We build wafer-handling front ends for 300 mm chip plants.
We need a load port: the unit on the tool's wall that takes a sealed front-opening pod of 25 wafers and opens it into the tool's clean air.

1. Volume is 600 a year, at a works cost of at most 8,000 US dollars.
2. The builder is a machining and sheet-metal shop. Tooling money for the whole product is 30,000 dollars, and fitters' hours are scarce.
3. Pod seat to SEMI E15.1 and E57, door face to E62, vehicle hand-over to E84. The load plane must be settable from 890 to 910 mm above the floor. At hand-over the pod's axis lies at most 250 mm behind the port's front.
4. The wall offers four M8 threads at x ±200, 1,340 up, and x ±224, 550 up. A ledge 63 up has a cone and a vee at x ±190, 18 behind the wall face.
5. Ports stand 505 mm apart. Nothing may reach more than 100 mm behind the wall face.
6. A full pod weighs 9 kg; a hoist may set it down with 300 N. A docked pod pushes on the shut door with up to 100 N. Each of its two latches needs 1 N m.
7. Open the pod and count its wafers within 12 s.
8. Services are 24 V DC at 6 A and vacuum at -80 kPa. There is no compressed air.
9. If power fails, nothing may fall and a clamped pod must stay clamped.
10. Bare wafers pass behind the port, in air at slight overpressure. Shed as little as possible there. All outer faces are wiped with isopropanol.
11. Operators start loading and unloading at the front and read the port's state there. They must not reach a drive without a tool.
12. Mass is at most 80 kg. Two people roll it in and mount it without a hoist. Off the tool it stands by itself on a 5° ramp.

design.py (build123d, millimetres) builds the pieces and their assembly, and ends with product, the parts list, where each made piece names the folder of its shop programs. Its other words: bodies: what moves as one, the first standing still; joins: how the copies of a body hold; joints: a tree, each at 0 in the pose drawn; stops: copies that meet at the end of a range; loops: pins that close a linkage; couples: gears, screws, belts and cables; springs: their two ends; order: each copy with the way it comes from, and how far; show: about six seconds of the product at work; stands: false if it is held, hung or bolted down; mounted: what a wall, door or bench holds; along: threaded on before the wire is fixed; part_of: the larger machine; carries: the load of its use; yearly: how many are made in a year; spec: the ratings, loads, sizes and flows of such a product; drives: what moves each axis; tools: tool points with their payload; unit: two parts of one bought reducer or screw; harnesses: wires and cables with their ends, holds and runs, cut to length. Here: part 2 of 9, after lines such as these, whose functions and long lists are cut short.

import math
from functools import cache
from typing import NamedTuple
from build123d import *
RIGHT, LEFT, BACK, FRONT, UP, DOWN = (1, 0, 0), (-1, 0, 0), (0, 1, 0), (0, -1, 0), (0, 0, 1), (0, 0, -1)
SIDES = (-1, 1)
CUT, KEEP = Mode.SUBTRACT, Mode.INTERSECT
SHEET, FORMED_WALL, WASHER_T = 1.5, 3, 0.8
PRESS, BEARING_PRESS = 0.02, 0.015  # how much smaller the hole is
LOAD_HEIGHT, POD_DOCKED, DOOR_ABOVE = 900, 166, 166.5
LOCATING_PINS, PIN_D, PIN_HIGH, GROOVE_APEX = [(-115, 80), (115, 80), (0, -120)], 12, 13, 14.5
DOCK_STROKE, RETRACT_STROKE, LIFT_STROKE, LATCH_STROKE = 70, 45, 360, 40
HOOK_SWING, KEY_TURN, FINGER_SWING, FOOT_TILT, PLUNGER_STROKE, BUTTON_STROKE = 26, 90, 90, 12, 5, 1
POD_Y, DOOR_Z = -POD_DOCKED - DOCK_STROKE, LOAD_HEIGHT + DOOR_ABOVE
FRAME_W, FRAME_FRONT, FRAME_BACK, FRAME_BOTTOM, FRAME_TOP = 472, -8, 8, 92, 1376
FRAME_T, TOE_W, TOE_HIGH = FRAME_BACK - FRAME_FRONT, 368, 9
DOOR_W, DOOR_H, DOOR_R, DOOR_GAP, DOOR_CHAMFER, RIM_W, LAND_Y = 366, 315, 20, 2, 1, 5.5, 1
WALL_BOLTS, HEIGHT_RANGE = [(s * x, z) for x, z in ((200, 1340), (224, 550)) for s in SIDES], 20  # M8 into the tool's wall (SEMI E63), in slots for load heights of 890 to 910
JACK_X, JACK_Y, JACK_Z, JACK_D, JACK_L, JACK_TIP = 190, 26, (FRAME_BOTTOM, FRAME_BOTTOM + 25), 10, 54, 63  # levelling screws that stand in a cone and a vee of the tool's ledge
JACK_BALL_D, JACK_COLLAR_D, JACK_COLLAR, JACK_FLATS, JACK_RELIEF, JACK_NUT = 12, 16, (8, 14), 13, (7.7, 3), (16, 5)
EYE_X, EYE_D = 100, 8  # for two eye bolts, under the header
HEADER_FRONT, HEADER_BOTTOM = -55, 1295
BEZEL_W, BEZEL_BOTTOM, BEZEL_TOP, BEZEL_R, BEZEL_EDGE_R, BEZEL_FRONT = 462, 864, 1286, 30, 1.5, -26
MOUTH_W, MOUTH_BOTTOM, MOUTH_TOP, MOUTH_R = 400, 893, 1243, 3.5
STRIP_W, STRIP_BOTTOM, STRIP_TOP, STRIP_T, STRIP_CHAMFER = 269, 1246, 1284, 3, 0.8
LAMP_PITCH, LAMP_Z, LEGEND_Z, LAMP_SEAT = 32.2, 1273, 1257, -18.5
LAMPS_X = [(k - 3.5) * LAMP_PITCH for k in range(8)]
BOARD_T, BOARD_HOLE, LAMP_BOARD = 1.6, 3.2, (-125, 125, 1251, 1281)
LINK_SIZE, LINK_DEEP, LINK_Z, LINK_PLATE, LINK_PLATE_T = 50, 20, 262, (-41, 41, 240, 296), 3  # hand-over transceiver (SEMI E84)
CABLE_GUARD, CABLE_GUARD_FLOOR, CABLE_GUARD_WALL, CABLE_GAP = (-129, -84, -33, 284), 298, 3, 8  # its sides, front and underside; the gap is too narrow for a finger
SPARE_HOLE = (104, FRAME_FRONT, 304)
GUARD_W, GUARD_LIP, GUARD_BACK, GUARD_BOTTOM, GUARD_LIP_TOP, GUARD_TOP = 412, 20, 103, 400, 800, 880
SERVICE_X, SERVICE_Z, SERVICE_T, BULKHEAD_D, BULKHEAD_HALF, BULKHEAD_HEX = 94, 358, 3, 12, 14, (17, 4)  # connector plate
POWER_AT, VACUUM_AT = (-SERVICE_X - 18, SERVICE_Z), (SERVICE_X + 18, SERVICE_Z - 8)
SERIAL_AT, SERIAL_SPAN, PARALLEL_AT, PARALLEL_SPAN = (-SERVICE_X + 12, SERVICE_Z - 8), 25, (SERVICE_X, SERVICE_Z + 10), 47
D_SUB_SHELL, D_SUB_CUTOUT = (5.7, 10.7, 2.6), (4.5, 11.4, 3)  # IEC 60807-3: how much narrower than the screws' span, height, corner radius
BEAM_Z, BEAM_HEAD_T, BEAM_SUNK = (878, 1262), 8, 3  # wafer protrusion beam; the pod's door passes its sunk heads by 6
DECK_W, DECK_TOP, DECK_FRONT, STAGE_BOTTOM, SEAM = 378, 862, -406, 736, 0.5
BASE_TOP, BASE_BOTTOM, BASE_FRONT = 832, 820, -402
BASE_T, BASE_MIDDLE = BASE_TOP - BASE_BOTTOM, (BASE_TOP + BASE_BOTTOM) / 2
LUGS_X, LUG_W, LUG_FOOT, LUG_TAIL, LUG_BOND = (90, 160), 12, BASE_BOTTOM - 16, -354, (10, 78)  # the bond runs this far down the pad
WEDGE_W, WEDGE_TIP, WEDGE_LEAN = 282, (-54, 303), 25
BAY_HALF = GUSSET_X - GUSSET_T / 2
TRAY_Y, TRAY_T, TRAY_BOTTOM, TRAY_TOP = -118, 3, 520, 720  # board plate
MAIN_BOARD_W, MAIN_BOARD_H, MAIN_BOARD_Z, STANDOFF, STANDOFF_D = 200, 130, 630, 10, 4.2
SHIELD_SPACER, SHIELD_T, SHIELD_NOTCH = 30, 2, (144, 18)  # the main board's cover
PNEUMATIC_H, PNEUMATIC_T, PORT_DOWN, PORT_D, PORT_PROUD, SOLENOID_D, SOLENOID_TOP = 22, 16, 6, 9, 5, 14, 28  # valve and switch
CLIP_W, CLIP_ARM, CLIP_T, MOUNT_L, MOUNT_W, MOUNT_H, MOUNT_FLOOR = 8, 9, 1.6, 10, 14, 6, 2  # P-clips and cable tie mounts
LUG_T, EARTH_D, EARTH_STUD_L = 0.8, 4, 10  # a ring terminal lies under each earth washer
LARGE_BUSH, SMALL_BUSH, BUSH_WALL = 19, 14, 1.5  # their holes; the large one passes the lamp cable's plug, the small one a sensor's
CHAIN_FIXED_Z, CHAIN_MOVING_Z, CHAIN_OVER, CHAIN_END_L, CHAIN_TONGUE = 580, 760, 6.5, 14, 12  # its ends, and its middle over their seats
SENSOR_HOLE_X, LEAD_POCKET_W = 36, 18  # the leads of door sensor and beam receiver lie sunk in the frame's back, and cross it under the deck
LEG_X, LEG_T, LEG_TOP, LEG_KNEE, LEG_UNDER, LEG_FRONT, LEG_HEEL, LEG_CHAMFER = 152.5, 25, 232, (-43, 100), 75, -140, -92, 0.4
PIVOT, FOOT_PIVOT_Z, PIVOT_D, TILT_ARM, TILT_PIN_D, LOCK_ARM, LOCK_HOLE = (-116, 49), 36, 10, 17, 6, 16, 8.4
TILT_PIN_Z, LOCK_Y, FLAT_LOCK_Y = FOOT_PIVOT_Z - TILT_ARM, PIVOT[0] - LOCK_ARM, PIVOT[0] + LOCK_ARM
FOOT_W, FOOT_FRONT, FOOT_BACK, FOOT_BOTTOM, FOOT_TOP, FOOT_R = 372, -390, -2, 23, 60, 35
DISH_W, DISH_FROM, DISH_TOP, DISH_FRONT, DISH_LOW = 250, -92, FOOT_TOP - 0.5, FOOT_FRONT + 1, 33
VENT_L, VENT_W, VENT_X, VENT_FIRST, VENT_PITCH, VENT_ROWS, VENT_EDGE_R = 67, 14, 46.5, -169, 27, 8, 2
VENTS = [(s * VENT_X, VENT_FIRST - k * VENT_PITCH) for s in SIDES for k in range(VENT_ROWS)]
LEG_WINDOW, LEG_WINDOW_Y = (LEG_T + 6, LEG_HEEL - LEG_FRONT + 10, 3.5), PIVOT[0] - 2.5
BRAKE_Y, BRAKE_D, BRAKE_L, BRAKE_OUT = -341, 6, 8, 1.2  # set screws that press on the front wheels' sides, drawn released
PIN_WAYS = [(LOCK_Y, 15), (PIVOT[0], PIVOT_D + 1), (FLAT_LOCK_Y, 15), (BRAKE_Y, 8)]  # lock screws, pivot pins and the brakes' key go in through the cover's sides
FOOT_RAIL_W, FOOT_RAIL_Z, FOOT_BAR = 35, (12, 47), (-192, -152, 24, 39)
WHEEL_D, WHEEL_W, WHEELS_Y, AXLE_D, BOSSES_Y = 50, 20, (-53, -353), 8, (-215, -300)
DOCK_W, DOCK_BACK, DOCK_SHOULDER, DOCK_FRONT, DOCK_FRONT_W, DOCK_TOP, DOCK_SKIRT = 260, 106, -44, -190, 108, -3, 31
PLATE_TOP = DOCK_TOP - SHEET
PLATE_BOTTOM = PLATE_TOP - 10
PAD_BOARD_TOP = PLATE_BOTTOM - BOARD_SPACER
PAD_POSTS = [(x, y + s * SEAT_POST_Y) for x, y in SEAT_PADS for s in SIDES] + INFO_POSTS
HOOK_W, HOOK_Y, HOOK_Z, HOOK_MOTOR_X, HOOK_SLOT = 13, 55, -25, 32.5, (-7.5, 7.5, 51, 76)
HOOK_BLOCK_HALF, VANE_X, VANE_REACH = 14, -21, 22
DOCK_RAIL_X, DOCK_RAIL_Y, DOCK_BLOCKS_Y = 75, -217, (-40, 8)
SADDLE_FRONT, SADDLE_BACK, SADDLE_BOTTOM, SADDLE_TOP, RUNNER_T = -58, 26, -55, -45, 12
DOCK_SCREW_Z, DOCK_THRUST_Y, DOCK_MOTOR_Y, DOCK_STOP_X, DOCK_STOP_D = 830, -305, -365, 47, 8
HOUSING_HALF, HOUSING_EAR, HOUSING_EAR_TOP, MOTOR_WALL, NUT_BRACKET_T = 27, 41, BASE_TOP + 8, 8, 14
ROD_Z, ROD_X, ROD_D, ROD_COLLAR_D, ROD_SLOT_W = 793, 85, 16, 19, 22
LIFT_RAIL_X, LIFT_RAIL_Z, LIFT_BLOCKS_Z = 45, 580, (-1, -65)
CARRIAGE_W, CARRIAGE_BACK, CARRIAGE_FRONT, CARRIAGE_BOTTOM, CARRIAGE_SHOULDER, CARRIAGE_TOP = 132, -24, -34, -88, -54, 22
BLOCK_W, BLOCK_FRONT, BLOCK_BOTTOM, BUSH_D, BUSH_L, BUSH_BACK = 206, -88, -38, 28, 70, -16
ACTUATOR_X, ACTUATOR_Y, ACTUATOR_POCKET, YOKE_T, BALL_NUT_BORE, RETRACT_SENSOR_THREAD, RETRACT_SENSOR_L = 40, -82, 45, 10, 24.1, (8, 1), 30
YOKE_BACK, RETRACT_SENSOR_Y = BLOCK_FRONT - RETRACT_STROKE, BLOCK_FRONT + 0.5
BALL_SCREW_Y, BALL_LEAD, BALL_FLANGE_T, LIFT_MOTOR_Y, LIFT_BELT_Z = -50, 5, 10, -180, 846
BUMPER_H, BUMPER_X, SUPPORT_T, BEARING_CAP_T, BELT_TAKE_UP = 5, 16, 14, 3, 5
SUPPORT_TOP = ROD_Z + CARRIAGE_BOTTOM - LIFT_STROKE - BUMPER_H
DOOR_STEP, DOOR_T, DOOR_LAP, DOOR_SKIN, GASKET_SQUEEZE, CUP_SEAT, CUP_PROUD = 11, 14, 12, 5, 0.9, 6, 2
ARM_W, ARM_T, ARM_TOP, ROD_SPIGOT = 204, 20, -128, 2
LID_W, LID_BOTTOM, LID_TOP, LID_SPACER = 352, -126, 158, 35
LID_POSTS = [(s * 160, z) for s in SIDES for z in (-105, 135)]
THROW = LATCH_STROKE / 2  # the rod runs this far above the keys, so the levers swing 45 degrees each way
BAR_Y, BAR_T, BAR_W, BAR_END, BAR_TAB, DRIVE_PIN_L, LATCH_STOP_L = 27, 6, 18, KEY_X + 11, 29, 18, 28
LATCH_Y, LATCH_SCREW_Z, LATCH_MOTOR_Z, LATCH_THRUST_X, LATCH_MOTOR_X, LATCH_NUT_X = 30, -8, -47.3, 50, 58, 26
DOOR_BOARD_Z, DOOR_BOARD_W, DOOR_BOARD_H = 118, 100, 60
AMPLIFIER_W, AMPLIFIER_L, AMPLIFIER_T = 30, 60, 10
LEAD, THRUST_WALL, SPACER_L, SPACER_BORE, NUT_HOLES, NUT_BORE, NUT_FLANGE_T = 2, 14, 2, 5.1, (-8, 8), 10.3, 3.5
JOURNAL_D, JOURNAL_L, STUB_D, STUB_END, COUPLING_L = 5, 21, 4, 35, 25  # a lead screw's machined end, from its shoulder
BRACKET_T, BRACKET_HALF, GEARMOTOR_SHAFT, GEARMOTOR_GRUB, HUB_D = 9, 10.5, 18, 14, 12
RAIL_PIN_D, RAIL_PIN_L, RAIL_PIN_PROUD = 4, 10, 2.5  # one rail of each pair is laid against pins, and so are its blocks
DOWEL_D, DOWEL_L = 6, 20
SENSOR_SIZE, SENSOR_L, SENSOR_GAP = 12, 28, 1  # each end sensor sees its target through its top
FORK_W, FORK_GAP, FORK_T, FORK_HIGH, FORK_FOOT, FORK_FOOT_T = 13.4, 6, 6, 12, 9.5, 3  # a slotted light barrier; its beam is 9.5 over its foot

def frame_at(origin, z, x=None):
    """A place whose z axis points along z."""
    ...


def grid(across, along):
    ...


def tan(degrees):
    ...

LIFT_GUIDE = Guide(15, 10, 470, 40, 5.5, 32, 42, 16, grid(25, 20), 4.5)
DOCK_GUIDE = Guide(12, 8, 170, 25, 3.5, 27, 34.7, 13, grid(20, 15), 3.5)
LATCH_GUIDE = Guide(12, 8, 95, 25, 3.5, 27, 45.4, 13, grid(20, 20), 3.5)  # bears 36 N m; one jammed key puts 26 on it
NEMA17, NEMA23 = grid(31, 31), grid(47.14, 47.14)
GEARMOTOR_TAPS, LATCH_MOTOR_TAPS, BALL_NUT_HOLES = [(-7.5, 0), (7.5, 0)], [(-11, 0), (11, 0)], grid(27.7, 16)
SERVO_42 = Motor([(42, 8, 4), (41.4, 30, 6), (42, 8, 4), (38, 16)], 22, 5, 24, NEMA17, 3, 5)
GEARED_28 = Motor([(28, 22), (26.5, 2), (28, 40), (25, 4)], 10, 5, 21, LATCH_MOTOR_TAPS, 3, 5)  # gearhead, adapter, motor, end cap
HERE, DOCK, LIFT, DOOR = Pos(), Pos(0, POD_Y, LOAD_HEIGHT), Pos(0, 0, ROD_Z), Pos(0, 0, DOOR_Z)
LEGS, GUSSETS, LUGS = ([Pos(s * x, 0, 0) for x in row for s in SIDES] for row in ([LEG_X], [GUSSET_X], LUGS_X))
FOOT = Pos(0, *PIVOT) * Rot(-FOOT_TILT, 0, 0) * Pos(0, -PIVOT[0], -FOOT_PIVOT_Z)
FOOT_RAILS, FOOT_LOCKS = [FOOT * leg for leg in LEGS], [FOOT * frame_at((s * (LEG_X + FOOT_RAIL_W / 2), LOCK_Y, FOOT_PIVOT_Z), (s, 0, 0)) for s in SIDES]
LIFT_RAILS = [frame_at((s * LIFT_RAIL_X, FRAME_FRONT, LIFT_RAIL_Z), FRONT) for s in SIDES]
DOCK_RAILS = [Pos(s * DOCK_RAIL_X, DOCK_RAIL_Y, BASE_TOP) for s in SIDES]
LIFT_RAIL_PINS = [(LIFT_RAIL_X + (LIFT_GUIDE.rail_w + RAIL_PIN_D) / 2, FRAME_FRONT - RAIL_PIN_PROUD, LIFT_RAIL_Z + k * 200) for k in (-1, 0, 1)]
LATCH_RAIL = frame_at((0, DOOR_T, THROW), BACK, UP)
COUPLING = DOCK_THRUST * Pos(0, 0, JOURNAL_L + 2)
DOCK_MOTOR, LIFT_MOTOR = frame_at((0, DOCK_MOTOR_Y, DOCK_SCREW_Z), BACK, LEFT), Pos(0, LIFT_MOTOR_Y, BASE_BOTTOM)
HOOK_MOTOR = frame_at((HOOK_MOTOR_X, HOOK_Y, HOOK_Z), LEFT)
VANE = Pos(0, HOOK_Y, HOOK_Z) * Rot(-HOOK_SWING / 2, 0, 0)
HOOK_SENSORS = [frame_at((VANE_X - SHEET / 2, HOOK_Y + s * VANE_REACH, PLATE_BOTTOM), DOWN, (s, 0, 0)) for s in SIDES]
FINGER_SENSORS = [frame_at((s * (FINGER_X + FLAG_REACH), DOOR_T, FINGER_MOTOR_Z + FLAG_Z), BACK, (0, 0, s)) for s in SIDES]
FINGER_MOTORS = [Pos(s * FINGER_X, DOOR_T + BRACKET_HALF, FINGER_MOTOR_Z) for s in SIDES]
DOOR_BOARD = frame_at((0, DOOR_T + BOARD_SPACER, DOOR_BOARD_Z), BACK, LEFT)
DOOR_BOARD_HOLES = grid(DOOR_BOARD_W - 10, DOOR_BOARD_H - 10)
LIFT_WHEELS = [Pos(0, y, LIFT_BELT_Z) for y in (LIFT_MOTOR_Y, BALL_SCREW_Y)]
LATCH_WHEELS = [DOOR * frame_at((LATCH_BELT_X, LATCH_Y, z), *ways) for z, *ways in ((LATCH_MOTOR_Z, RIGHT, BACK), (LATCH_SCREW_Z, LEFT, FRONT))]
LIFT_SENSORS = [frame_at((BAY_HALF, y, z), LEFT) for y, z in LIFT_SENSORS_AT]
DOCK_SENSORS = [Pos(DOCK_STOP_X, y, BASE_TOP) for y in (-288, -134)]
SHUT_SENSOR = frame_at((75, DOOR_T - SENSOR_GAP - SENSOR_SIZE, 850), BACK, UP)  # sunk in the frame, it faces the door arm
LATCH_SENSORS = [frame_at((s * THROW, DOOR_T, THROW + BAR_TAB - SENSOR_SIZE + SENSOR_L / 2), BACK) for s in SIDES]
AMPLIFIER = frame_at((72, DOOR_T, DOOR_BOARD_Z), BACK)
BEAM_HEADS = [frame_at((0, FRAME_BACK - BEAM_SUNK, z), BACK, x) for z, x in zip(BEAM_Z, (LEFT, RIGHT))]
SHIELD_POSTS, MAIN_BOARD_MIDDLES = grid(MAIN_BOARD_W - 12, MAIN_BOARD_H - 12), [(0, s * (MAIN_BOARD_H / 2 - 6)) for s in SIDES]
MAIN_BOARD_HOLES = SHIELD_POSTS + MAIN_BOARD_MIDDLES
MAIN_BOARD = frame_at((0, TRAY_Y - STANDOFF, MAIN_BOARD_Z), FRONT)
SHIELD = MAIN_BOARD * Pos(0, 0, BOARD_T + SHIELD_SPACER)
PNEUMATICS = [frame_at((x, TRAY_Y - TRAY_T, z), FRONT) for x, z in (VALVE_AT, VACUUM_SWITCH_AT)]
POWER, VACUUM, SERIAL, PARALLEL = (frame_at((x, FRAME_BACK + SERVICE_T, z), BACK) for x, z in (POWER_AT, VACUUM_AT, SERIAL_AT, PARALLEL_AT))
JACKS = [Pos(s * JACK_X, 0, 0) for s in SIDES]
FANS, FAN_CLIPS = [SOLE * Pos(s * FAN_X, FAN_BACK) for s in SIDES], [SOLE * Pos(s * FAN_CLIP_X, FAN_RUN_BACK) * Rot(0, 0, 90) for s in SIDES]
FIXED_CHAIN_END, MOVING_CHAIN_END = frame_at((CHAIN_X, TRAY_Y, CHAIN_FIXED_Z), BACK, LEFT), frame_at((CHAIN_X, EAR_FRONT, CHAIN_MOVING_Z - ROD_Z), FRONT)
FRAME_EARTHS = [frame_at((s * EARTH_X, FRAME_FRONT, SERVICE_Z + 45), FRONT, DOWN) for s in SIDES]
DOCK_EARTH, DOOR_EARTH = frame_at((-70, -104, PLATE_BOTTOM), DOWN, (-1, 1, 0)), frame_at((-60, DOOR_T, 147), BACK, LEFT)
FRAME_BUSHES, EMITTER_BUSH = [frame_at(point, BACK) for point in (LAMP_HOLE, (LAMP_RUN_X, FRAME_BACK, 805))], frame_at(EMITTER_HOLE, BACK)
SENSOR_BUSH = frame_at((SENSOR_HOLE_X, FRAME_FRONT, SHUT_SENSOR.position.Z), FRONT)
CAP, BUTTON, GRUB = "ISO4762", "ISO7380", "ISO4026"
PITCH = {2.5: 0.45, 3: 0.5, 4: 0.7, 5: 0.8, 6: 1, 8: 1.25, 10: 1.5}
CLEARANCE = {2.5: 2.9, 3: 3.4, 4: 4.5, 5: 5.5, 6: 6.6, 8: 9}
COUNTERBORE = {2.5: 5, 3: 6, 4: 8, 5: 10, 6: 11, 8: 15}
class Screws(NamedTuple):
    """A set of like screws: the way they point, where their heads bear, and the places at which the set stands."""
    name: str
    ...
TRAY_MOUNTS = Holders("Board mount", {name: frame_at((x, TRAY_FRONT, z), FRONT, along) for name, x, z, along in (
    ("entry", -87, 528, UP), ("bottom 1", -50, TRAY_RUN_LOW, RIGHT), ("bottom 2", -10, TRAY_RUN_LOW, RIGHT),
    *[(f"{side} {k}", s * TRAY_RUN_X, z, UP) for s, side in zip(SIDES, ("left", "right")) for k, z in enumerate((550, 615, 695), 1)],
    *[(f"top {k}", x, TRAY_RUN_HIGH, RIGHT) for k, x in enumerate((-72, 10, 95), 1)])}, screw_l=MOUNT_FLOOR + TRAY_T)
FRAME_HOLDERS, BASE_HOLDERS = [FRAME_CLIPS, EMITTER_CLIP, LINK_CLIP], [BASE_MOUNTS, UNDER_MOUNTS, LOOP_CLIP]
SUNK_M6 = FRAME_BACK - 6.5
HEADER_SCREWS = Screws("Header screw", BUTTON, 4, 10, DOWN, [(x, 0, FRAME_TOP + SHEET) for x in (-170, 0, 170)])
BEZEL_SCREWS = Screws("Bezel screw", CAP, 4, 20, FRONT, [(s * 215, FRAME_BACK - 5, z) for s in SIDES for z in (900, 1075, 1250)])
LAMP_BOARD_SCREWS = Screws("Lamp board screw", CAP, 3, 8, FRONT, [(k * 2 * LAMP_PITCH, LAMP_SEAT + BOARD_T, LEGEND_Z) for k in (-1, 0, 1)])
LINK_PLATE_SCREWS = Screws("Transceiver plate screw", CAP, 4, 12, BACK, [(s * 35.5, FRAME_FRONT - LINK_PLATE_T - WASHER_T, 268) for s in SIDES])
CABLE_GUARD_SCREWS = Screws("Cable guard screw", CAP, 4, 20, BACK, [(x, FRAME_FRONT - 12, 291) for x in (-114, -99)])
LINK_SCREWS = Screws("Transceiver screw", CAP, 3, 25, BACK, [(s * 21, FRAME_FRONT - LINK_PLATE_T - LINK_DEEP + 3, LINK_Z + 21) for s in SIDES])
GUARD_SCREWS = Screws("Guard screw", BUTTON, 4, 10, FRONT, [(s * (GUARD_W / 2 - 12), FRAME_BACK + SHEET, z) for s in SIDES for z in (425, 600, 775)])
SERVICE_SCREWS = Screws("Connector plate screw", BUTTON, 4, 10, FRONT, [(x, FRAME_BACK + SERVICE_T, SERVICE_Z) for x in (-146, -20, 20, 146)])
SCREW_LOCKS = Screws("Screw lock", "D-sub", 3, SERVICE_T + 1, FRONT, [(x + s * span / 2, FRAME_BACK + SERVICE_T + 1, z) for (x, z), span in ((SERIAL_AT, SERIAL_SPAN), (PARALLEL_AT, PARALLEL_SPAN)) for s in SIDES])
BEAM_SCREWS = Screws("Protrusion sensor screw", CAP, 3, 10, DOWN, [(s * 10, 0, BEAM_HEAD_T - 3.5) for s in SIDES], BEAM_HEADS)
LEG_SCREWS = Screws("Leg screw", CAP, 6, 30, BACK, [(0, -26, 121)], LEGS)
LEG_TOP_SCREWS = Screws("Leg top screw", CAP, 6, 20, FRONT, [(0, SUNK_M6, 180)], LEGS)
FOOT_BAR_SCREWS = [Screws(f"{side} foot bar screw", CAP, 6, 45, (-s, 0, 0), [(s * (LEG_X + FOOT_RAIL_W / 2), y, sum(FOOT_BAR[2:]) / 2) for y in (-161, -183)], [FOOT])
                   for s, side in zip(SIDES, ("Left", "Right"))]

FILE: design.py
FOOT_COVER_SCREWS = Screws("Foot cover screw", CAP, 4, 35, UP, [(0, y, FOOT_RAIL_Z[0] + 9) for y in BOSSES_Y], FOOT_RAILS)
FOOT_LOCK_SCREWS = Screws("Foot lock screw", CAP, 8, 20, DOWN, [(0, 0, 0)], FOOT_LOCKS)
GUSSET_SCREWS = Screws("Gusset screw", CAP, 6, 25, FRONT, [(0, SUNK_M6, z) for z in (410, 530, 650, 770)], GUSSETS)
BASE_SCREWS = Screws("Stage base screw", CAP, 6, 25, FRONT, [(x, SUNK_M6, BASE_MIDDLE) for x in (-165, -60, 60, 165)])
BASE_DOWELS = [(s * 110, FRAME_FRONT + 10, BASE_MIDDLE) for s in SIDES]
BASE_TOP_SCREWS = Screws("Stage top screw", CAP, 6, 16, DOWN, [(0, y, BASE_TOP - 6.5) for y in (-60, -210, -360)], GUSSETS)
DECK_SCREWS = [Screws(f"{side} deck screw", BUTTON, 4, 10, (-s, 0, 0), [(s * DECK_W / 2, y, BASE_MIDDLE) for y in (-50, -207, -364)]) for s, side in zip(SIDES, ("Left", "Right"))]
WEDGE_HOLES, TRAY_HOLES = [(-45, 390), (-45, 700), (-205, 700)], [(TRAY_Y - 14, TRAY_BOTTOM + 15), (TRAY_Y - 14, TRAY_TOP - 12)]
WEDGE_SCREWS = [Screws(f"{side} drive cover screw", BUTTON, 4, 10, (-s, 0, 0), [(s * WEDGE_W / 2, y, z) for y, z in WEDGE_HOLES]) for s, side in zip(SIDES, ("Left", "Right"))]
TRAY_SCREWS = [Screws(f"{side} board plate screw", BUTTON, 4, 10, (s, 0, 0), [(s * (BAY_HALF - TRAY_T), y, z) for y, z in TRAY_HOLES]) for s, side in zip(SIDES, ("Left", "Right"))]
PAN_SCREWS = Screws("Pan screw", BUTTON, 4, 10, UP, [(0, y, STAGE_BOTTOM) for y in (-280, -375)], GUSSETS)
LUG_SCREWS = Screws("Nose screw", CAP, 4, 25, UP, [(0, y, LUG_FOOT - WASHER_T) for y in (-392, -366)], LUGS)
MAIN_BOARD_SCREWS = Screws("Main board screw", CAP, 3, 6, DOWN, [(x, y, BOARD_T) for x, y in MAIN_BOARD_MIDDLES], [MAIN_BOARD])
SHIELD_SCREWS = Screws("Board cover screw", BUTTON, 3, 8, DOWN, [(x, y, SHIELD_T) for x, y in SHIELD_POSTS], [SHIELD])
PNEUMATIC_SCREWS = Screws("Valve screw", CAP, 3, 20, DOWN, [(s * 12, 0, PNEUMATIC_T) for s in SIDES], PNEUMATICS)
JACK_BLOCK_SCREWS = Screws("Jack block screw", CAP, 6, 30, FRONT, [(s * 15, FRAME_BACK + 20.5, sum(JACK_Z) / 2) for s in SIDES], JACKS)
FAN_SCREWS = Screws("Fan screw", BUTTON, 3, 8, UP, [(x, y, -SHEET) for x, y in grid(32, 32)], FANS)
FIXED_CHAIN_SCREWS, MOVING_CHAIN_SCREWS = (Screws(f"{name} chain screw", BUTTON, 3, length, DOWN, [(s * 4, -CHAIN_END_L / 2, MOUNT_FLOOR) for s in SIDES], [place])
                                           for name, length, place in (("Fixed", MOUNT_FLOOR + TRAY_T, FIXED_CHAIN_END), ("Moving", 6, MOVING_CHAIN_END)))
EARTH_SCREWS, DOCK_EARTH_SCREW, DOOR_EARTH_SCREW = (Screws(name, CAP, EARTH_D, length, DOWN, [(0, 0, LUG_T + WASHER_T)], places)
                                                    for name, length, places in (("Earth screw", 8, FRAME_EARTHS), ("Dock earth screw", 6, [DOCK_EARTH]), ("Door earth screw", 8, [DOOR_EARTH])))
TRAY_TAPS = [PNEUMATIC_SCREWS, TRAY_MOUNTS.screws, FIXED_CHAIN_SCREWS]
LIFT_SENSOR_SCREWS, DOCK_SENSOR_SCREWS, SHUT_SENSOR_SCREW, LATCH_SENSOR_SCREWS = (
    Screws(f"{name} sensor screw", CAP, 3, 14, DOWN, [(0, 0, 8.5)], places)
    for name, places in (("Lift", LIFT_SENSORS), ("Dock", DOCK_SENSORS), ("Door", [SHUT_SENSOR]), ("Latch", LATCH_SENSORS)))
HOOK_SENSOR_SCREWS, FINGER_SENSOR_SCREWS = (Screws(f"{name} sensor screw", CAP, 3, 8, DOWN, [(s * 3.7, 6.3, FORK_FOOT_T) for s in SIDES], places)
                                            for name, places in (("Hook", HOOK_SENSORS), ("Finger", FINGER_SENSORS)))

DOCK_RAIL_SCREWS = Screws("Dock rail screw", CAP, 3, 10, DOWN, DOCK_GUIDE.holes, DOCK_RAILS)
HOUSING_SCREWS = Screws("Dock housing screw", CAP, 4, 16, DOWN, [(s * 34.5, y, HOUSING_EAR_TOP) for s in SIDES for y in (DOCK_THRUST_Y - 9, DOCK_MOTOR_Y + 9)])
DOCK_MOTOR_SCREWS = Screws("Dock motor screw", CAP, 3, 12, DOWN, [(x, y, MOTOR_WALL) for x, y in NEMA17], [DOCK_MOTOR])
COUPLING_GRUBS = Screws("Coupling set screw", GRUB, 4, 6, FRONT, [(0, d / 2 + 5.5, z) for d, z in ((STUB_D, 4), (SERVO_42.shaft_d, COUPLING_L - 4))], [COUPLING])
SADDLE_SCREWS = Screws("Saddle screw", CAP, 3, 8, DOWN, [(s * DOCK_RAIL_X + u, y + v, SADDLE_BOTTOM + 5) for s in SIDES for y in DOCK_BLOCKS_Y for u, v in DOCK_GUIDE.taps])
RUNNERS = [Pos(s * DOCK_RAIL_X, 0, 0) for s in SIDES]
RUNNER_SCREWS = Screws("Runner screw", CAP, 5, 12, UP, [(0, y, SADDLE_BOTTOM + 5.5) for y in (-32, 0)], RUNNERS)
DOCK_PLATE_SCREWS = Screws("Dock plate screw", CAP, 5, 12, DOWN, [(0, y, PLATE_TOP - 5.5) for y in (-48, 16)], RUNNERS)
NUT_BRACKET_SCREWS = Screws("Nut bracket screw", CAP, 4, 12, DOWN, [(s * 10, SADDLE_FRONT + NUT_BRACKET_T / 2, SADDLE_TOP - 4.5) for s in SIDES])
DOCK_NUT, LATCH_NUT = frame_at((0, SADDLE_FRONT, DOCK_SCREW_Z - LOAD_HEIGHT), FRONT), frame_at((LATCH_NUT_X, LATCH_Y, LATCH_SCREW_Z), RIGHT)
DOCK_NUT_SCREWS, LATCH_NUT_SCREWS = (Screws(f"{name} nut screw", CAP, 3, 10, DOWN, [(x, 0, NUT_FLANGE_T) for x in NUT_HOLES], [place]) for name, place in (("Dock", DOCK_NUT), ("Latch", LATCH_NUT)))
PIN_SCREWS = Screws("Locating pin screw", CAP, 4, 12, UP, [(x, y, PLATE_BOTTOM) for x, y in LOCATING_PINS])
PAD_BOARD_SCREWS = Screws("Pad board screw", CAP, 3, 6, UP, [(x, y, PAD_BOARD_TOP - BOARD_T) for x, y in PAD_POSTS])
HOOK_BLOCK_SCREWS = Screws("Hook block screw", CAP, 4, 20, UP, [(s * 8, HOOK_Y - 19, PLATE_BOTTOM - 13) for s in SIDES])
VANE_SCREW = Screws("Vane screw", CAP, 4, 8, RIGHT, [(VANE_X - SHEET, 0, 0)], [VANE])
DOCK_COVER_SCREWS = [Screws(f"{side} dock cover screw", BUTTON, 3, 6, (-s, 0, 0), [(s * DOCK_W / 2, y, PLATE_BOTTOM + 3) for y in (-25, 50)]) for s, side in zip(SIDES, ("Left", "Right"))]
HOOK_MOTOR_SCREWS, FINGER_MOTOR_SCREWS = (Screws(f"{name} motor screw", CAP, 2.5, 8, DOWN, [(x, y, 5) for x, y in GEARMOTOR_TAPS], places) for name, places in (("Hook", [HOOK_MOTOR]), ("Finger", FINGER_MOTORS)))
HOOK_BRACKET_SCREWS, FINGER_BRACKET_SCREWS = (Screws(f"{name} bracket screw", CAP, 3, 20, FRONT, [(s * 15, 4, BRACKET_T / 2) for s in SIDES], places) for name, places in (("Hook", [HOOK_MOTOR]), ("Finger", FINGER_MOTORS)))
HOOK_GRUB, FINGER_GRUBS = (Screws(f"{name} set screw", GRUB, 3, 4, FRONT, [(0, 5.5, GEARMOTOR_GRUB)], places) for name, places in (("Hook", [HOOK_MOTOR]), ("Finger", FINGER_MOTORS)))

LIFT_RAIL_SCREWS = Screws("Lift rail screw", CAP, 3, 12, DOWN, LIFT_GUIDE.holes, LIFT_RAILS)
SUPPORT_SCREWS = Screws("Screw support screw", CAP, 5, 20, FRONT, [(s * BUMPER_X, FRAME_BACK - 5.5, SUPPORT_TOP - SUPPORT_T / 2) for s in SIDES])
CAP_SCREWS = Screws("Bearing cap screw", CAP, 4, 10, DOWN, [(s * 23, BALL_SCREW_Y, BASE_TOP + BEARING_CAP_T) for s in SIDES])
LIFT_MOTOR_SCREWS = Screws("Lift motor screw", CAP, 4, 16, DOWN, [(x, y, 7.5) for x, y in NEMA23], [LIFT_MOTOR])
LIFT_MOTOR_GRUB = Screws("Lift motor set screw", GRUB, 4, 5, FRONT, [(0, 8.5, -9.5)], LIFT_WHEELS[:1])
LIFT_SCREW_GRUB = Screws("Lift pulley set screw", GRUB, 4, 12, FRONT, [(0, 15.5, 0)], LIFT_WHEELS[1:])
CARRIAGE_SCREWS = Screws("Carriage screw", CAP, 3, 10, BACK, [(s * LIFT_RAIL_X + u, CARRIAGE_BACK - 6, z + v) for s in SIDES for z in LIFT_BLOCKS_Z for u, v in LIFT_GUIDE.taps])
BLOCK_SCREWS = Screws("Bush block screw", CAP, 5, 20, FRONT, [(s * x, CARRIAGE_BACK, z) for s in SIDES for x, z in ((68, 16), (98, -29))])
BALL_NUT_SCREWS = Screws("Ball nut screw", CAP, 4, 20, UP, [(x, BALL_SCREW_Y + y, BLOCK_BOTTOM - BALL_FLANGE_T) for x, y in BALL_NUT_HOLES])
ACTUATOR_SCREWS = Screws("Actuator screw", CAP, 3, 6, BACK, [(ACTUATOR_X + x, ACTUATOR_Y - 2.5, z) for x, z in NEMA17])
RODS = [Pos(s * ROD_X, 0, 0) for s in SIDES]
YOKE_SCREWS = Screws("Yoke screw", CAP, 6, 16, BACK, [(0, YOKE_BACK - 3.5, 0)], RODS)
ROD_SCREWS = Screws("Rod screw", CAP, 8, 30, FRONT, [(0, DOOR_T + ARM_T, 0)], RODS)

ARM_SCREWS = Screws("Door arm screw", CAP, 5, 20, FRONT, [(x, DOOR_T + ARM_T - 7.5, z) for x in (-90, 0, 90) for z in (-150, -136)])
LID_SCREWS = Screws("Door cover screw", BUTTON, 4, 8, FRONT, [(x, DOOR_T + LID_SPACER + SHEET, z) for x, z in LID_POSTS])
DOOR_BOARD_SCREWS = Screws("Door board screw", CAP, 3, 6, DOWN, [(x, y, BOARD_T) for x, y in DOOR_BOARD_HOLES], [DOOR_BOARD])
AMPLIFIER_SCREWS = Screws("Amplifier screw", CAP, 3, 16, DOWN, [(0, s * 18, AMPLIFIER_T) for s in SIDES], [AMPLIFIER])
LATCH_RAIL_SCREWS = Screws("Latch rail screw", CAP, 3, 10, DOWN, LATCH_GUIDE.holes, [LATCH_RAIL])
BAR_SCREWS = Screws("Latch rod screw", CAP, 3, 14, FRONT, [(THROW + v, BAR_Y + BAR_T + 5, THROW + u) for u, v in LATCH_GUIDE.taps])
LATCH_BRACKET_SCREWS = Screws("Latch bracket screw", CAP, 4, 35, FRONT, [(LATCH_THRUST_X + THRUST_WALL / 2, DOOR_T + 27.5, z) for z in (-25, -70)])
LATCH_MOTOR_SCREWS = Screws("Latch motor screw", CAP, 3, 10, LEFT, [(LATCH_THRUST_X + THRUST_WALL, LATCH_Y + u, LATCH_MOTOR_Z) for u, _ in LATCH_MOTOR_TAPS])
LATCH_MOTOR_GRUB, LATCH_SCREW_GRUB = (Screws(f"Latch {name} set screw", GRUB, 3, 4, FRONT, [(0, d / 2 + 3.5, -7)], [place])
                                      for name, d, place in zip(("motor", "pulley"), (GEARED_28.shaft_d, STUB_D), LATCH_WHEELS))


# Features: each works on the BuildPart that calls it

def outline(*corners):
    """A sketch through corners (u, v) or (u, v, radius)."""
    with BuildSketch(mode=Mode.PRIVATE) as sketch:
        Polygon(*[corner[:2] for corner in corners], align=None)
        for u, v, radius in (corner for corner in corners if len(corner) == 3 and corner[2]):
            fillet(sketch.vertices().sort_by_distance((u, v, 0))[0], radius)
    return sketch.sketch


def mirrored(*corners):
    """An outline that is symmetric about u = 0, from its right half."""
    return outline(*corners, *[(-u, *rest) for u, *rest in reversed(corners)])


def rect(u0, u1, v0, v1, radius=0):
    return outline((u0, v0, radius), (u1, v0, radius), (u1, v1, radius), (u0, v1, radius))


def centred(w, h, radius=0, u=0, v=0):
    return rect(u - w / 2, u + w / 2, v - h / 2, v + h / 2, radius)


def slots(centres, length, width, angle=0):
    with BuildSketch(mode=Mode.PRIVATE) as sketch:
        with Locations(*centres):
            SlotOverall(length, width, rotation=angle)
    return sketch.sketch


def inset(shape, by):
    with BuildSketch(mode=Mode.PRIVATE) as sketch:
        add(shape)
        if by:
            offset(amount=-by, kind=Kind.INTERSECTION)
    return sketch.sketch


def door_outline(grown, v=0):
    return centred(DOOR_W + 2 * grown, DOOR_H + 2 * grown, DOOR_R + grown, v=v)


def d_outline(span, less, high, radius):
    """A D-sub's shape, with flanks of 10 degrees."""
    wide = (span - less) / 2 + radius * (tan(50) - 1)
    return mirrored((wide - high * tan(10), -high / 2, radius), (wide, high / 2, radius))


def prism(sketch, axis, start, end, mode=Mode.ADD):
    """Extrudes a sketch along x (drawn in y, z), y (x, z) or z (x, y)."""
    plane, way = {"x": (Plane.YZ.offset(start), RIGHT), "y": (Plane.XZ.offset(-start), BACK), "z": (Plane.XY.offset(start), UP)}[axis]
    extrude(plane * sketch, end - start, dir=way, mode=mode)


def rounds(starts, way, d, length, mode=Mode.ADD):
    add([Solid.make_cylinder(d / 2, length, Plane(start, z_dir=way)) for start in starts], mode=mode)


def holes(starts, way, d, depth):
    rounds(starts, way, d, depth, CUT)


def turned(*corners, axis="z", mode=Mode.ADD):
    """Revolves corners (radius, place along the axis) about z or y."""
    plane, about = (Plane.XZ, Axis.Z) if axis == "z" else (Plane.XY, Axis.Y)
    revolve(plane * outline(*corners), about, mode=mode)


def round_door(*corners):
    """Sweeps corners (outward from the door's edge, y) all round the door."""
    sweep(Pos(DOOR_W / 2, 0) * outline(*corners), (Plane.XZ * door_outline(0)).wire())


def spanner_flats(across, start, end, axis="y"):
    for s in SIDES:
        prism(centred(across, across, u=s * across), axis, start, end, CUT)


def seats_of(screws, places=None):
    return [place * frame_at(seat, tuple(-v for v in screws.way)) for place in places or screws.places for seat in screws.seats]


def clear(screws, sink=0, places=None):
    """Clearance holes for a set of screws, counterbored from sink above the heads' seats."""
    seats = seats_of(screws, places)
    add([Solid.make_cylinder(CLEARANCE[screws.d] / 2, screws.length, Plane(seat).offset(-screws.length)) for seat in seats], mode=CUT)
    if sink:
        add([Solid.make_cylinder(COUNTERBORE[screws.d] / 2, sink, Plane(seat)) for seat in seats], mode=CUT)


def tap(screws, places=None, through=0):
    """Tapped holes for a set of screws: two pitches past their tips and drilled two more, or on through."""
    pitch = PITCH[screws.d]
    for d, depth in ((screws.d, screws.length + 2 * pitch + through), (screws.d - pitch, screws.length + 4 * pitch)):
        add([Solid.make_cylinder(d / 2, depth, Plane(seat).offset(-depth)) for seat in seats_of(screws, places)], mode=CUT)


def screws_of(sets):
    return [holders.screws for holders in sets]


def bush_holes(places, d):
    for place in places:
        holes([place.position], -Plane(place).z_dir, d, FRAME_T)


def folded(plane, corners, flanges, t=SHEET):
    """A sheet whose outside lies on plane, with corners anticlockwise. flanges gives for the edge from each corner
    nothing, the depth of a square flange behind the plane, or its free outline as (along the edge, depth). Inside radius t."""
    points, bend = [Vector(*corner) for corner in corners], 2 * t
    ways = [(b - a).normalized() for a, b in zip(points, points[1:] + points[:1])]
    backs = [bend if flange else 0 for flange in flanges]
    flat = [p + (ways[k] * backs[k - 1] - ways[k - 1] * backs[k]) / ways[k - 1].cross(ways[k]).Z for k, p in enumerate(points)]
    extrude(plane * outline(*[(p.X, p.Y) for p in flat]), t, dir=-plane.z_dir)
    for k, flange in enumerate(flanges):
        if not flange:
            continue
        after = (k + 1) % len(points)
        edge = plane.location * Plane(points[k], ways[k], UP).location
        relief = [0.5 * bool(flanges[n]) for n in (k - 1, after)]
        start, end = (flat[k] - points[k]).dot(ways[k]) + relief[0], (flat[after] - points[k]).dot(ways[k]) - relief[1]
        revolve(edge * (Plane.XZ.offset(-bend) * rect(start, end, -t, 0)), Axis((edge * Pos(0, bend, -bend)).position, Plane(edge).x_dir), 90)
        if isinstance(flange, list):
            wall = [(start, bend), *flange, (end, bend)]
        else:
            wall = [(start, bend), (start, flange), (end, flange), (end, bend)]
            if relief[0]:  # beyond the bend a flange runs on to close the corner
                close = start - t * tan(ways[k - 1].get_angle(ways[k]) / 2) - 0.3
                wall[1:2] = [(start, bend + t / 2), (close, bend + t / 2), (close, flange)]
            if relief[1]:
                close = end + t * tan(ways[k].get_angle(ways[after]) / 2) + 0.3
                wall[-2:-1] = [(close, flange), (close, bend + t / 2), (end, bend + t / 2)]
        extrude(edge * (Plane.XZ * outline(*[(u, -depth) for u, depth in wall])), t, dir=Plane(edge).y_dir)

# Frame and trim

def make_frame_plate():
    with BuildPart() as piece:
        prism(mirrored((TOE_W / 2 - TOE_HIGH, FRAME_BOTTOM - TOE_HIGH), (TOE_W / 2, FRAME_BOTTOM, 8), (FRAME_W / 2, FRAME_BOTTOM), (FRAME_W / 2, FRAME_TOP)), "y", FRAME_FRONT, FRAME_BACK)
        # The pod's mouth enters a pocket and stands off a rim that is level with the door (SEMI E62)
        prism(rect(-MOUTH_W / 2, MOUTH_W / 2, MOUTH_BOTTOM, MOUTH_TOP, MOUTH_R), "y", FRAME_FRONT, LAND_Y, CUT)
        prism(door_outline(DOOR_GAP + RIM_W, DOOR_Z), "y", 0, LAND_Y)
        prism(door_outline(DOOR_GAP, DOOR_Z), "y", FRAME_FRONT, FRAME_BACK, CUT)
        # Slots for the guide rods and the door's lines under them, and windows for the connectors
        prism(slots([(s * ROD_X, ROD_Z - LIFT_STROKE / 2 - 9) for s in SIDES], LIFT_STROKE + ROD_SLOT_W + 18, ROD_SLOT_W, 90), "y", FRAME_FRONT, FRAME_BACK, CUT)
        for s in SIDES:
            prism(centred(60, 36, 6, s * SERVICE_X, SERVICE_Z), "y", FRAME_FRONT, FRAME_BACK, CUT)
        prism(slots(WALL_BOLTS, HEIGHT_RANGE + CLEARANCE[8], CLEARANCE[8], 90), "y", FRAME_FRONT, FRAME_BACK, CUT)
        # Pockets for the protrusion sensors and the door sensor; their leads lie sunk, clear of the door arm
        for head in BEAM_HEADS:
            extrude(head * centred(35, 19, 3.5), FRAME_T, dir=BACK, mode=CUT)
        x, floor, z = SHUT_SENSOR.position
        half, far, near, beam = LEAD_POCKET_W / 2, x + SENSOR_L / 2 + 4, 14, BEAM_Z[0]
        prism(outline((far, z - half, 3.5), (far, z + half, 3.5), (SENSOR_HOLE_X + half, z + half, 3.5), (SENSOR_HOLE_X + half, beam + 5, 12), (near, beam + 5, 3.5), (near, beam - 5, 3.5),
                      (SENSOR_HOLE_X - half, beam - 5, 6), (SENSOR_HOLE_X - half, z - half, 3.5)), "y", floor, FRAME_BACK, CUT)
        for d, depth in ((EYE_D, 18), (EYE_D - PITCH[EYE_D], 22)):
            holes([(s * EYE_X, 0, FRAME_TOP) for s in SIDES], DOWN, d, depth)
        bush_holes(FRAME_BUSHES, LARGE_BUSH)
        bush_holes([EMITTER_BUSH, SENSOR_BUSH], SMALL_BUSH)
        holes([(x, FRAME_FRONT, z) for x, _, z in BASE_DOWELS], BACK, DOWEL_D, FRAME_T)
        holes(LIFT_RAIL_PINS, BACK, RAIL_PIN_D - PRESS, RAIL_PIN_L + 2)
        holes([SPARE_HOLE], BACK, 4, FRAME_T)
        for screws in (BEZEL_SCREWS, LEG_TOP_SCREWS, GUSSET_SCREWS, BASE_SCREWS, SUPPORT_SCREWS):
            clear(screws, 8)
        for screws in (HEADER_SCREWS, LINK_PLATE_SCREWS, LINK_SCREWS, GUARD_SCREWS, SERVICE_SCREWS, BEAM_SCREWS, LIFT_RAIL_SCREWS, JACK_BLOCK_SCREWS, EARTH_SCREWS, CABLE_GUARD_SCREWS, *screws_of(FRAME_HOLDERS)):
            tap(screws)
        tap(LEG_SCREWS, through=5)
        tap(SHUT_SENSOR_SCREW, through=5)
    return piece.part


def make_jack_block():
    """Its screw sets the load height and levels the port."""
    with BuildPart() as piece:
        prism(mirrored((28, FRAME_BACK), (28, JACK_Y + 12, 3)), "z", *JACK_Z)
        holes([(0, JACK_Y, JACK_Z[0])], UP, JACK_D, JACK_Z[1] - JACK_Z[0])
        clear(JACK_BLOCK_SCREWS, 10, [HERE])
    return piece.part


def make_jack_screw():
    """From its tip. The ball locates the port on the ledge."""
    ball, collar, r, neck, (low, high) = JACK_BALL_D / 2, JACK_COLLAR_D / 2, JACK_D / 2, JACK_RELIEF[0] / 2, JACK_COLLAR
    with BuildPart() as piece:
        turned((0, 0), (ball, 0, ball - 0.5), (ball, low), (collar, low), (collar, high), (neck, high), (neck, high + JACK_RELIEF[1]), (r, high + JACK_RELIEF[1]),
               (r, JACK_L - 1), (r - 1, JACK_L), (0, JACK_L))
        spanner_flats(JACK_FLATS, low, high, "z")
    return piece.part


def make_header():
    """Hides the upper wall bolts."""
    half, top, side = FRAME_W / 2, FRAME_TOP + SHEET, FRAME_FRONT - HEADER_FRONT - SEAM
    with BuildPart() as piece:
        folded(Plane.XZ.offset(-HEADER_FRONT), [(-half, HEADER_BOTTOM), (half, HEADER_BOTTOM), (half, top), (-half, top)], [side, side, FRAME_BACK - HEADER_FRONT, side])
        clear(HEADER_SCREWS)
    return piece.part


def make_bezel():
    with BuildPart() as piece:
        prism(rect(-BEZEL_W / 2, BEZEL_W / 2, BEZEL_BOTTOM, BEZEL_TOP, BEZEL_R), "y", BEZEL_FRONT, FRAME_FRONT)
        prism(rect(-MOUTH_W / 2, MOUTH_W / 2, MOUTH_BOTTOM, MOUTH_TOP, MOUTH_R), "y", BEZEL_FRONT, FRAME_FRONT, CUT)
        fillet(piece.faces().sort_by(Axis.Y)[0].edges(), BEZEL_EDGE_R)
        prism(inset(rect(*LAMP_BOARD, 3), -1), "y", LAMP_SEAT, FRAME_FRONT, CUT)
        holes([(x, LAMP_SEAT, LAMP_Z) for x in LAMPS_X], FRONT, 11.5, 10)
        tap(BEZEL_SCREWS)
        tap(LAMP_BOARD_SCREWS, through=2)
    return piece.part


def make_lamp_strip():
    face = BEZEL_FRONT - STRIP_T
    with BuildPart() as piece:
        prism(rect(-STRIP_W / 2, STRIP_W / 2, STRIP_BOTTOM, STRIP_TOP, 1.5), "y", face, BEZEL_FRONT)
        holes([(x, face, LAMP_Z) for x in LAMPS_X], BACK, 10.5, STRIP_T)
        chamfer(piece.faces().sort_by(Axis.Y)[0].edges(), STRIP_CHAMFER)
        for x in LAMPS_X:  # a sunk field for each lamp's legend
            prism(centred(LAMP_PITCH - 1.5, 11, 2, x, LEGEND_Z), "y", face, face + 0.8, CUT)
    return piece.part


def board(shape, mounting, others=(), d=0):
    with BuildPart() as piece:
        prism(shape, "z", 0, BOARD_T)
        holes([(x, y, 0) for x, y in mounting], UP, BOARD_HOLE, BOARD_T)
        if others:
            holes([(x, y, 0) for x, y in others], UP, d, BOARD_T)
    return piece.part


def make_lamp_board():
    x0, x1, z0, z1 = LAMP_BOARD
    return board(rect(x0, x1, z0 - LAMP_Z, z1 - LAMP_Z, 3), [(x, z - LAMP_Z) for x, _, z in LAMP_BOARD_SCREWS.seats])


def make_main_board():
    return board(centred(MAIN_BOARD_W, MAIN_BOARD_H, 2), MAIN_BOARD_HOLES)


def make_door_board():
    return board(centred(DOOR_BOARD_W, DOOR_BOARD_H, 2), DOOR_BOARD_HOLES)


def make_cable_guard():
    """Boxes in the notch by which the transceiver's cable enters the drive cover. It comes off before that cover."""
    left, right, front, low = CABLE_GUARD
    wall, floor = CABLE_GUARD_WALL, CABLE_GUARD_FLOOR
    back_top, front_top = (WEDGE_TIP[1] + (y - WEDGE_TIP[0]) * tan(WEDGE_LEAN) - 1 for y in (FRAME_FRONT, front))
    with BuildPart() as piece:
        prism(outline((front, low), (FRAME_FRONT, low), (FRAME_FRONT, back_top), (front, front_top)), "x", left, right)
        prism(outline((left + wall, front + wall, 3.5), (right - wall, front + wall, 3.5), (right - wall, FRAME_FRONT + 1), (left + wall, FRAME_FRONT + 1)), "z", floor, back_top + 1, CUT)
        prism(rect(right - wall - 1, right + 1, FRAME_FRONT - CABLE_GAP, FRAME_FRONT + 1), "z", floor, back_top + 1, CUT)  # the cable's way in
        clear(CABLE_GUARD_SCREWS, 14)
    return piece.part


def make_transceiver_plate():
    with BuildPart() as piece:
        prism(rect(*LINK_PLATE, 1), "y", FRAME_FRONT - LINK_PLATE_T, FRAME_FRONT)
        clear(LINK_PLATE_SCREWS)
        clear(LINK_SCREWS)
    return piece.part


def make_rear_guard():
    """Shields the lowered door from the tool's robot."""
    half, lip, t = GUARD_W / 2, GUARD_W / 2 - GUARD_LIP, SHEET
    with BuildPart() as piece:
        right = [(half, GUARD_BACK, 2 * t), (half, FRAME_BACK, 2 * t), (lip, FRAME_BACK), (lip, FRAME_BACK + t), (half - t, FRAME_BACK + t, t), (half - t, GUARD_BACK - t, t)]
        prism(mirrored(*right), "z", GUARD_BOTTOM, GUARD_TOP)
        prism(rect(-half, half, FRAME_BACK, FRAME_BACK + 2 * t), "z", GUARD_LIP_TOP, GUARD_TOP, CUT)
        holes([(x, GUARD_BACK, z) for x, _, z in GUARD_SCREWS.seats], FRONT, 9, t)  # for the screws and their key
        clear(GUARD_SCREWS)
    return piece.part


def make_connector_plate():
    """Power, vacuum and signals from the tool end here."""
    with BuildPart() as piece:
        prism(centred(308, 48, 3, v=SERVICE_Z), "y", FRAME_BACK, FRAME_BACK + SERVICE_T)
        for place, span in ((SERIAL, SERIAL_SPAN), (PARALLEL, PARALLEL_SPAN)):  # D-sub sizes E and B
            extrude(place * d_outline(span, *D_SUB_CUTOUT), SERVICE_T, dir=FRONT, mode=CUT)
        holes([(x, FRAME_BACK, z) for x, z in (POWER_AT, VACUUM_AT)], BACK, BULKHEAD_D + 0.3, SERVICE_T)
        clear(SERVICE_SCREWS)
        tap(SCREW_LOCKS)
    return piece.part


# Foot: off the tool, the port leans forward on the tilt pins, and the lock screws keep it there

def make_leg():
    half, low, keel, tilt_pin = LEG_T / 2, PIVOT[1] - 12, PIVOT[1] - TILT_ARM - 7, (FOOT * Pos(0, PIVOT[0], TILT_PIN_Z)).position
    with BuildPart() as piece:
        prism(outline((FRAME_FRONT, LEG_TOP), (FRAME_FRONT - 14, LEG_TOP, 8), (*LEG_KNEE, 6.5), (LEG_FRONT, LEG_KNEE[1], 22), (LEG_FRONT, low, 6),
                      *[(PIVOT[0] + s * 12, keel, 6) for s in SIDES], (LEG_HEEL, low, 6), (LEG_HEEL, LEG_UNDER, 5.5), (FRAME_FRONT, LEG_UNDER, 6)), "x", -half, half)
        chamfer([edge for face in piece.faces().filter_by(Axis.X) for edge in face.edges()], LEG_CHAMFER)
        holes([(-half, *PIVOT)], RIGHT, PIVOT_D + 0.1, LEG_T)
        ends = Vector(tilt_pin.Y, tilt_pin.Z), Vector(PIVOT[0], PIVOT[1] - TILT_ARM)
        prism(slots([(ends[0] + ends[1]) / 2], (ends[0] - ends[1]).length + TILT_PIN_D, TILT_PIN_D + 0.3, -FOOT_TILT / 2), "x", -half, half, CUT)
        holes([(FOOT * Pos(-half, LOCK_Y, FOOT_PIVOT_Z)).position, (-half, FLAT_LOCK_Y, PIVOT[1])], RIGHT, FOOT_LOCK_SCREWS.d, LEG_T)
        clear(LEG_SCREWS, 16, [HERE])
        tap(LEG_TOP_SCREWS, [HERE])
    return piece.part


def make_foot_rail():
    """Carries two wheels and a leg, under the cover."""
    half, fork = FOOT_RAIL_W / 2, WHEEL_D / 2 + 3
    with BuildPart() as piece:
        prism(rect(-half, half, WHEELS_Y[1] - 12, WHEELS_Y[0] + 12), "z", *FOOT_RAIL_Z)
        for y in WHEELS_Y:
            prism(centred(WHEEL_W + 1, 2 * fork, 5.5, v=y), "z", *FOOT_RAIL_Z, CUT)
        prism(rect(-LEG_T / 2 - 0.1, LEG_T / 2 + 0.1, LEG_FRONT - 8, LEG_HEEL + 8, 5.5), "z", *FOOT_RAIL_Z, CUT)
        holes([(-half, y, WHEEL_D / 2) for y in WHEELS_Y], RIGHT, AXLE_D - PRESS, FOOT_RAIL_W)
        for y, d in ((LOCK_Y, LOCK_HOLE), (PIVOT[0], PIVOT_D - PRESS), (FLAT_LOCK_Y, LOCK_HOLE)):
            holes([(-half, y, FOOT_PIVOT_Z)], RIGHT, d, FOOT_RAIL_W)
        holes([(-half, PIVOT[0], TILT_PIN_Z)], RIGHT, TILT_PIN_D - PRESS, FOOT_RAIL_W)
        holes([(-half, BRAKE_Y, FOOT_PIVOT_Z)], RIGHT, BRAKE_D, FOOT_RAIL_W)
        holes([(-half, y, z) for _, y, z in FOOT_BAR_SCREWS[0].seats], RIGHT, CLEARANCE[6], FOOT_RAIL_W)
        clear(FOOT_COVER_SCREWS, 10, [HERE])
    return piece.part


def make_foot_bar():
    """Ties the two rails together."""
    half = LEG_X - FOOT_RAIL_W / 2
    with BuildPart() as piece:
        prism(rect(*FOOT_BAR), "x", -half, half)
        for screws in FOOT_BAR_SCREWS:
            tap(screws, [HERE])
    return piece.part


def pressed_form(side, plan, plan_axis, radius, wall, open_to):
    """A body of a formed cover, or the room in it: a side outline, narrowed by a drafted one, with its flanks' edges rounded."""
    with BuildPart() as form:
        prism(inset(side, wall), "x", -FRAME_W, FRAME_W)
        prism(inset(plan, wall), plan_axis, -FRAME_TOP, FRAME_TOP, KEEP)
        flanks, rim = form.faces().sort_by(Axis.X), form.faces().sort_by(Axis((0, 0, 0), open_to))[-1].edges()
        fillet([edge for face in (flanks[0], flanks[-1]) for edge in face.edges() if edge not in rim], radius - wall)
    return form.part


def foot_form(wall):
    """Two wheel housings, and a dish between them that falls to the front."""
    housing = outline((FOOT_FRONT - 1, 0), (FOOT_BACK + 1, 0), (FOOT_BACK - 2, FOOT_TOP, FOOT_R), (FOOT_FRONT + 2, FOOT_TOP, FOOT_R))
    dish = outline((FOOT_FRONT - 0.5, 0), (FOOT_BACK + 0.5, 0), (FOOT_BACK - 2.5, DISH_TOP, FOOT_R), (DISH_FROM, DISH_TOP, 100), (DISH_FRONT, DISH_LOW, 5))
    with BuildPart() as form:
        prism(inset(dish, wall), "x", -LEG_X, LEG_X)
        for s in SIDES:
            across = outline((s * (DISH_W / 2 - 1), -10), (s * (FOOT_W / 2 + 1.5), -10), (s * (FOOT_W / 2 - 3), FOOT_TOP + 10), (s * (DISH_W / 2 + 3.5), FOOT_TOP + 10))
            add(pressed_form(housing, across, "y", 9, wall, DOWN))
            fillet([crease for crease in form.edges(Select.NEW) if crease.center().Z > wall + 1], FORMED_WALL + wall)
    return form.part


def make_foot_cover():
    with BuildPart() as piece:
        add(foot_form(0))
        add(foot_form(FORMED_WALL), mode=CUT)
        split(bisect_by=Plane.XY.offset(FOOT_BOTTOM))
        prism(slots(VENTS, VENT_L, VENT_W), "z", FOOT_BOTTOM, FOOT_TOP, CUT)
        dish = piece.faces().filter_by(lambda face: len(face.inner_wires()) == len(VENTS)).sort_by(Axis.Z)[-1]
        fillet(dish.inner_wires().edges(), VENT_EDGE_R)
        for s in SIDES:
            prism(centred(*LEG_WINDOW, s * LEG_X, LEG_WINDOW_Y), "z", FOOT_RAIL_Z[1], FOOT_TOP + 1, CUT)
            for y, d in PIN_WAYS:
                holes([(s * (FOOT_W / 2 + 1), y, FOOT_PIVOT_Z)], (-s, 0, 0), d, 3 * FORMED_WALL)
    return piece.part


def make_foot_boss():
    return ring(16, 4, FOOT_TOP - FORMED_WALL - FOOT_RAIL_Z[1])
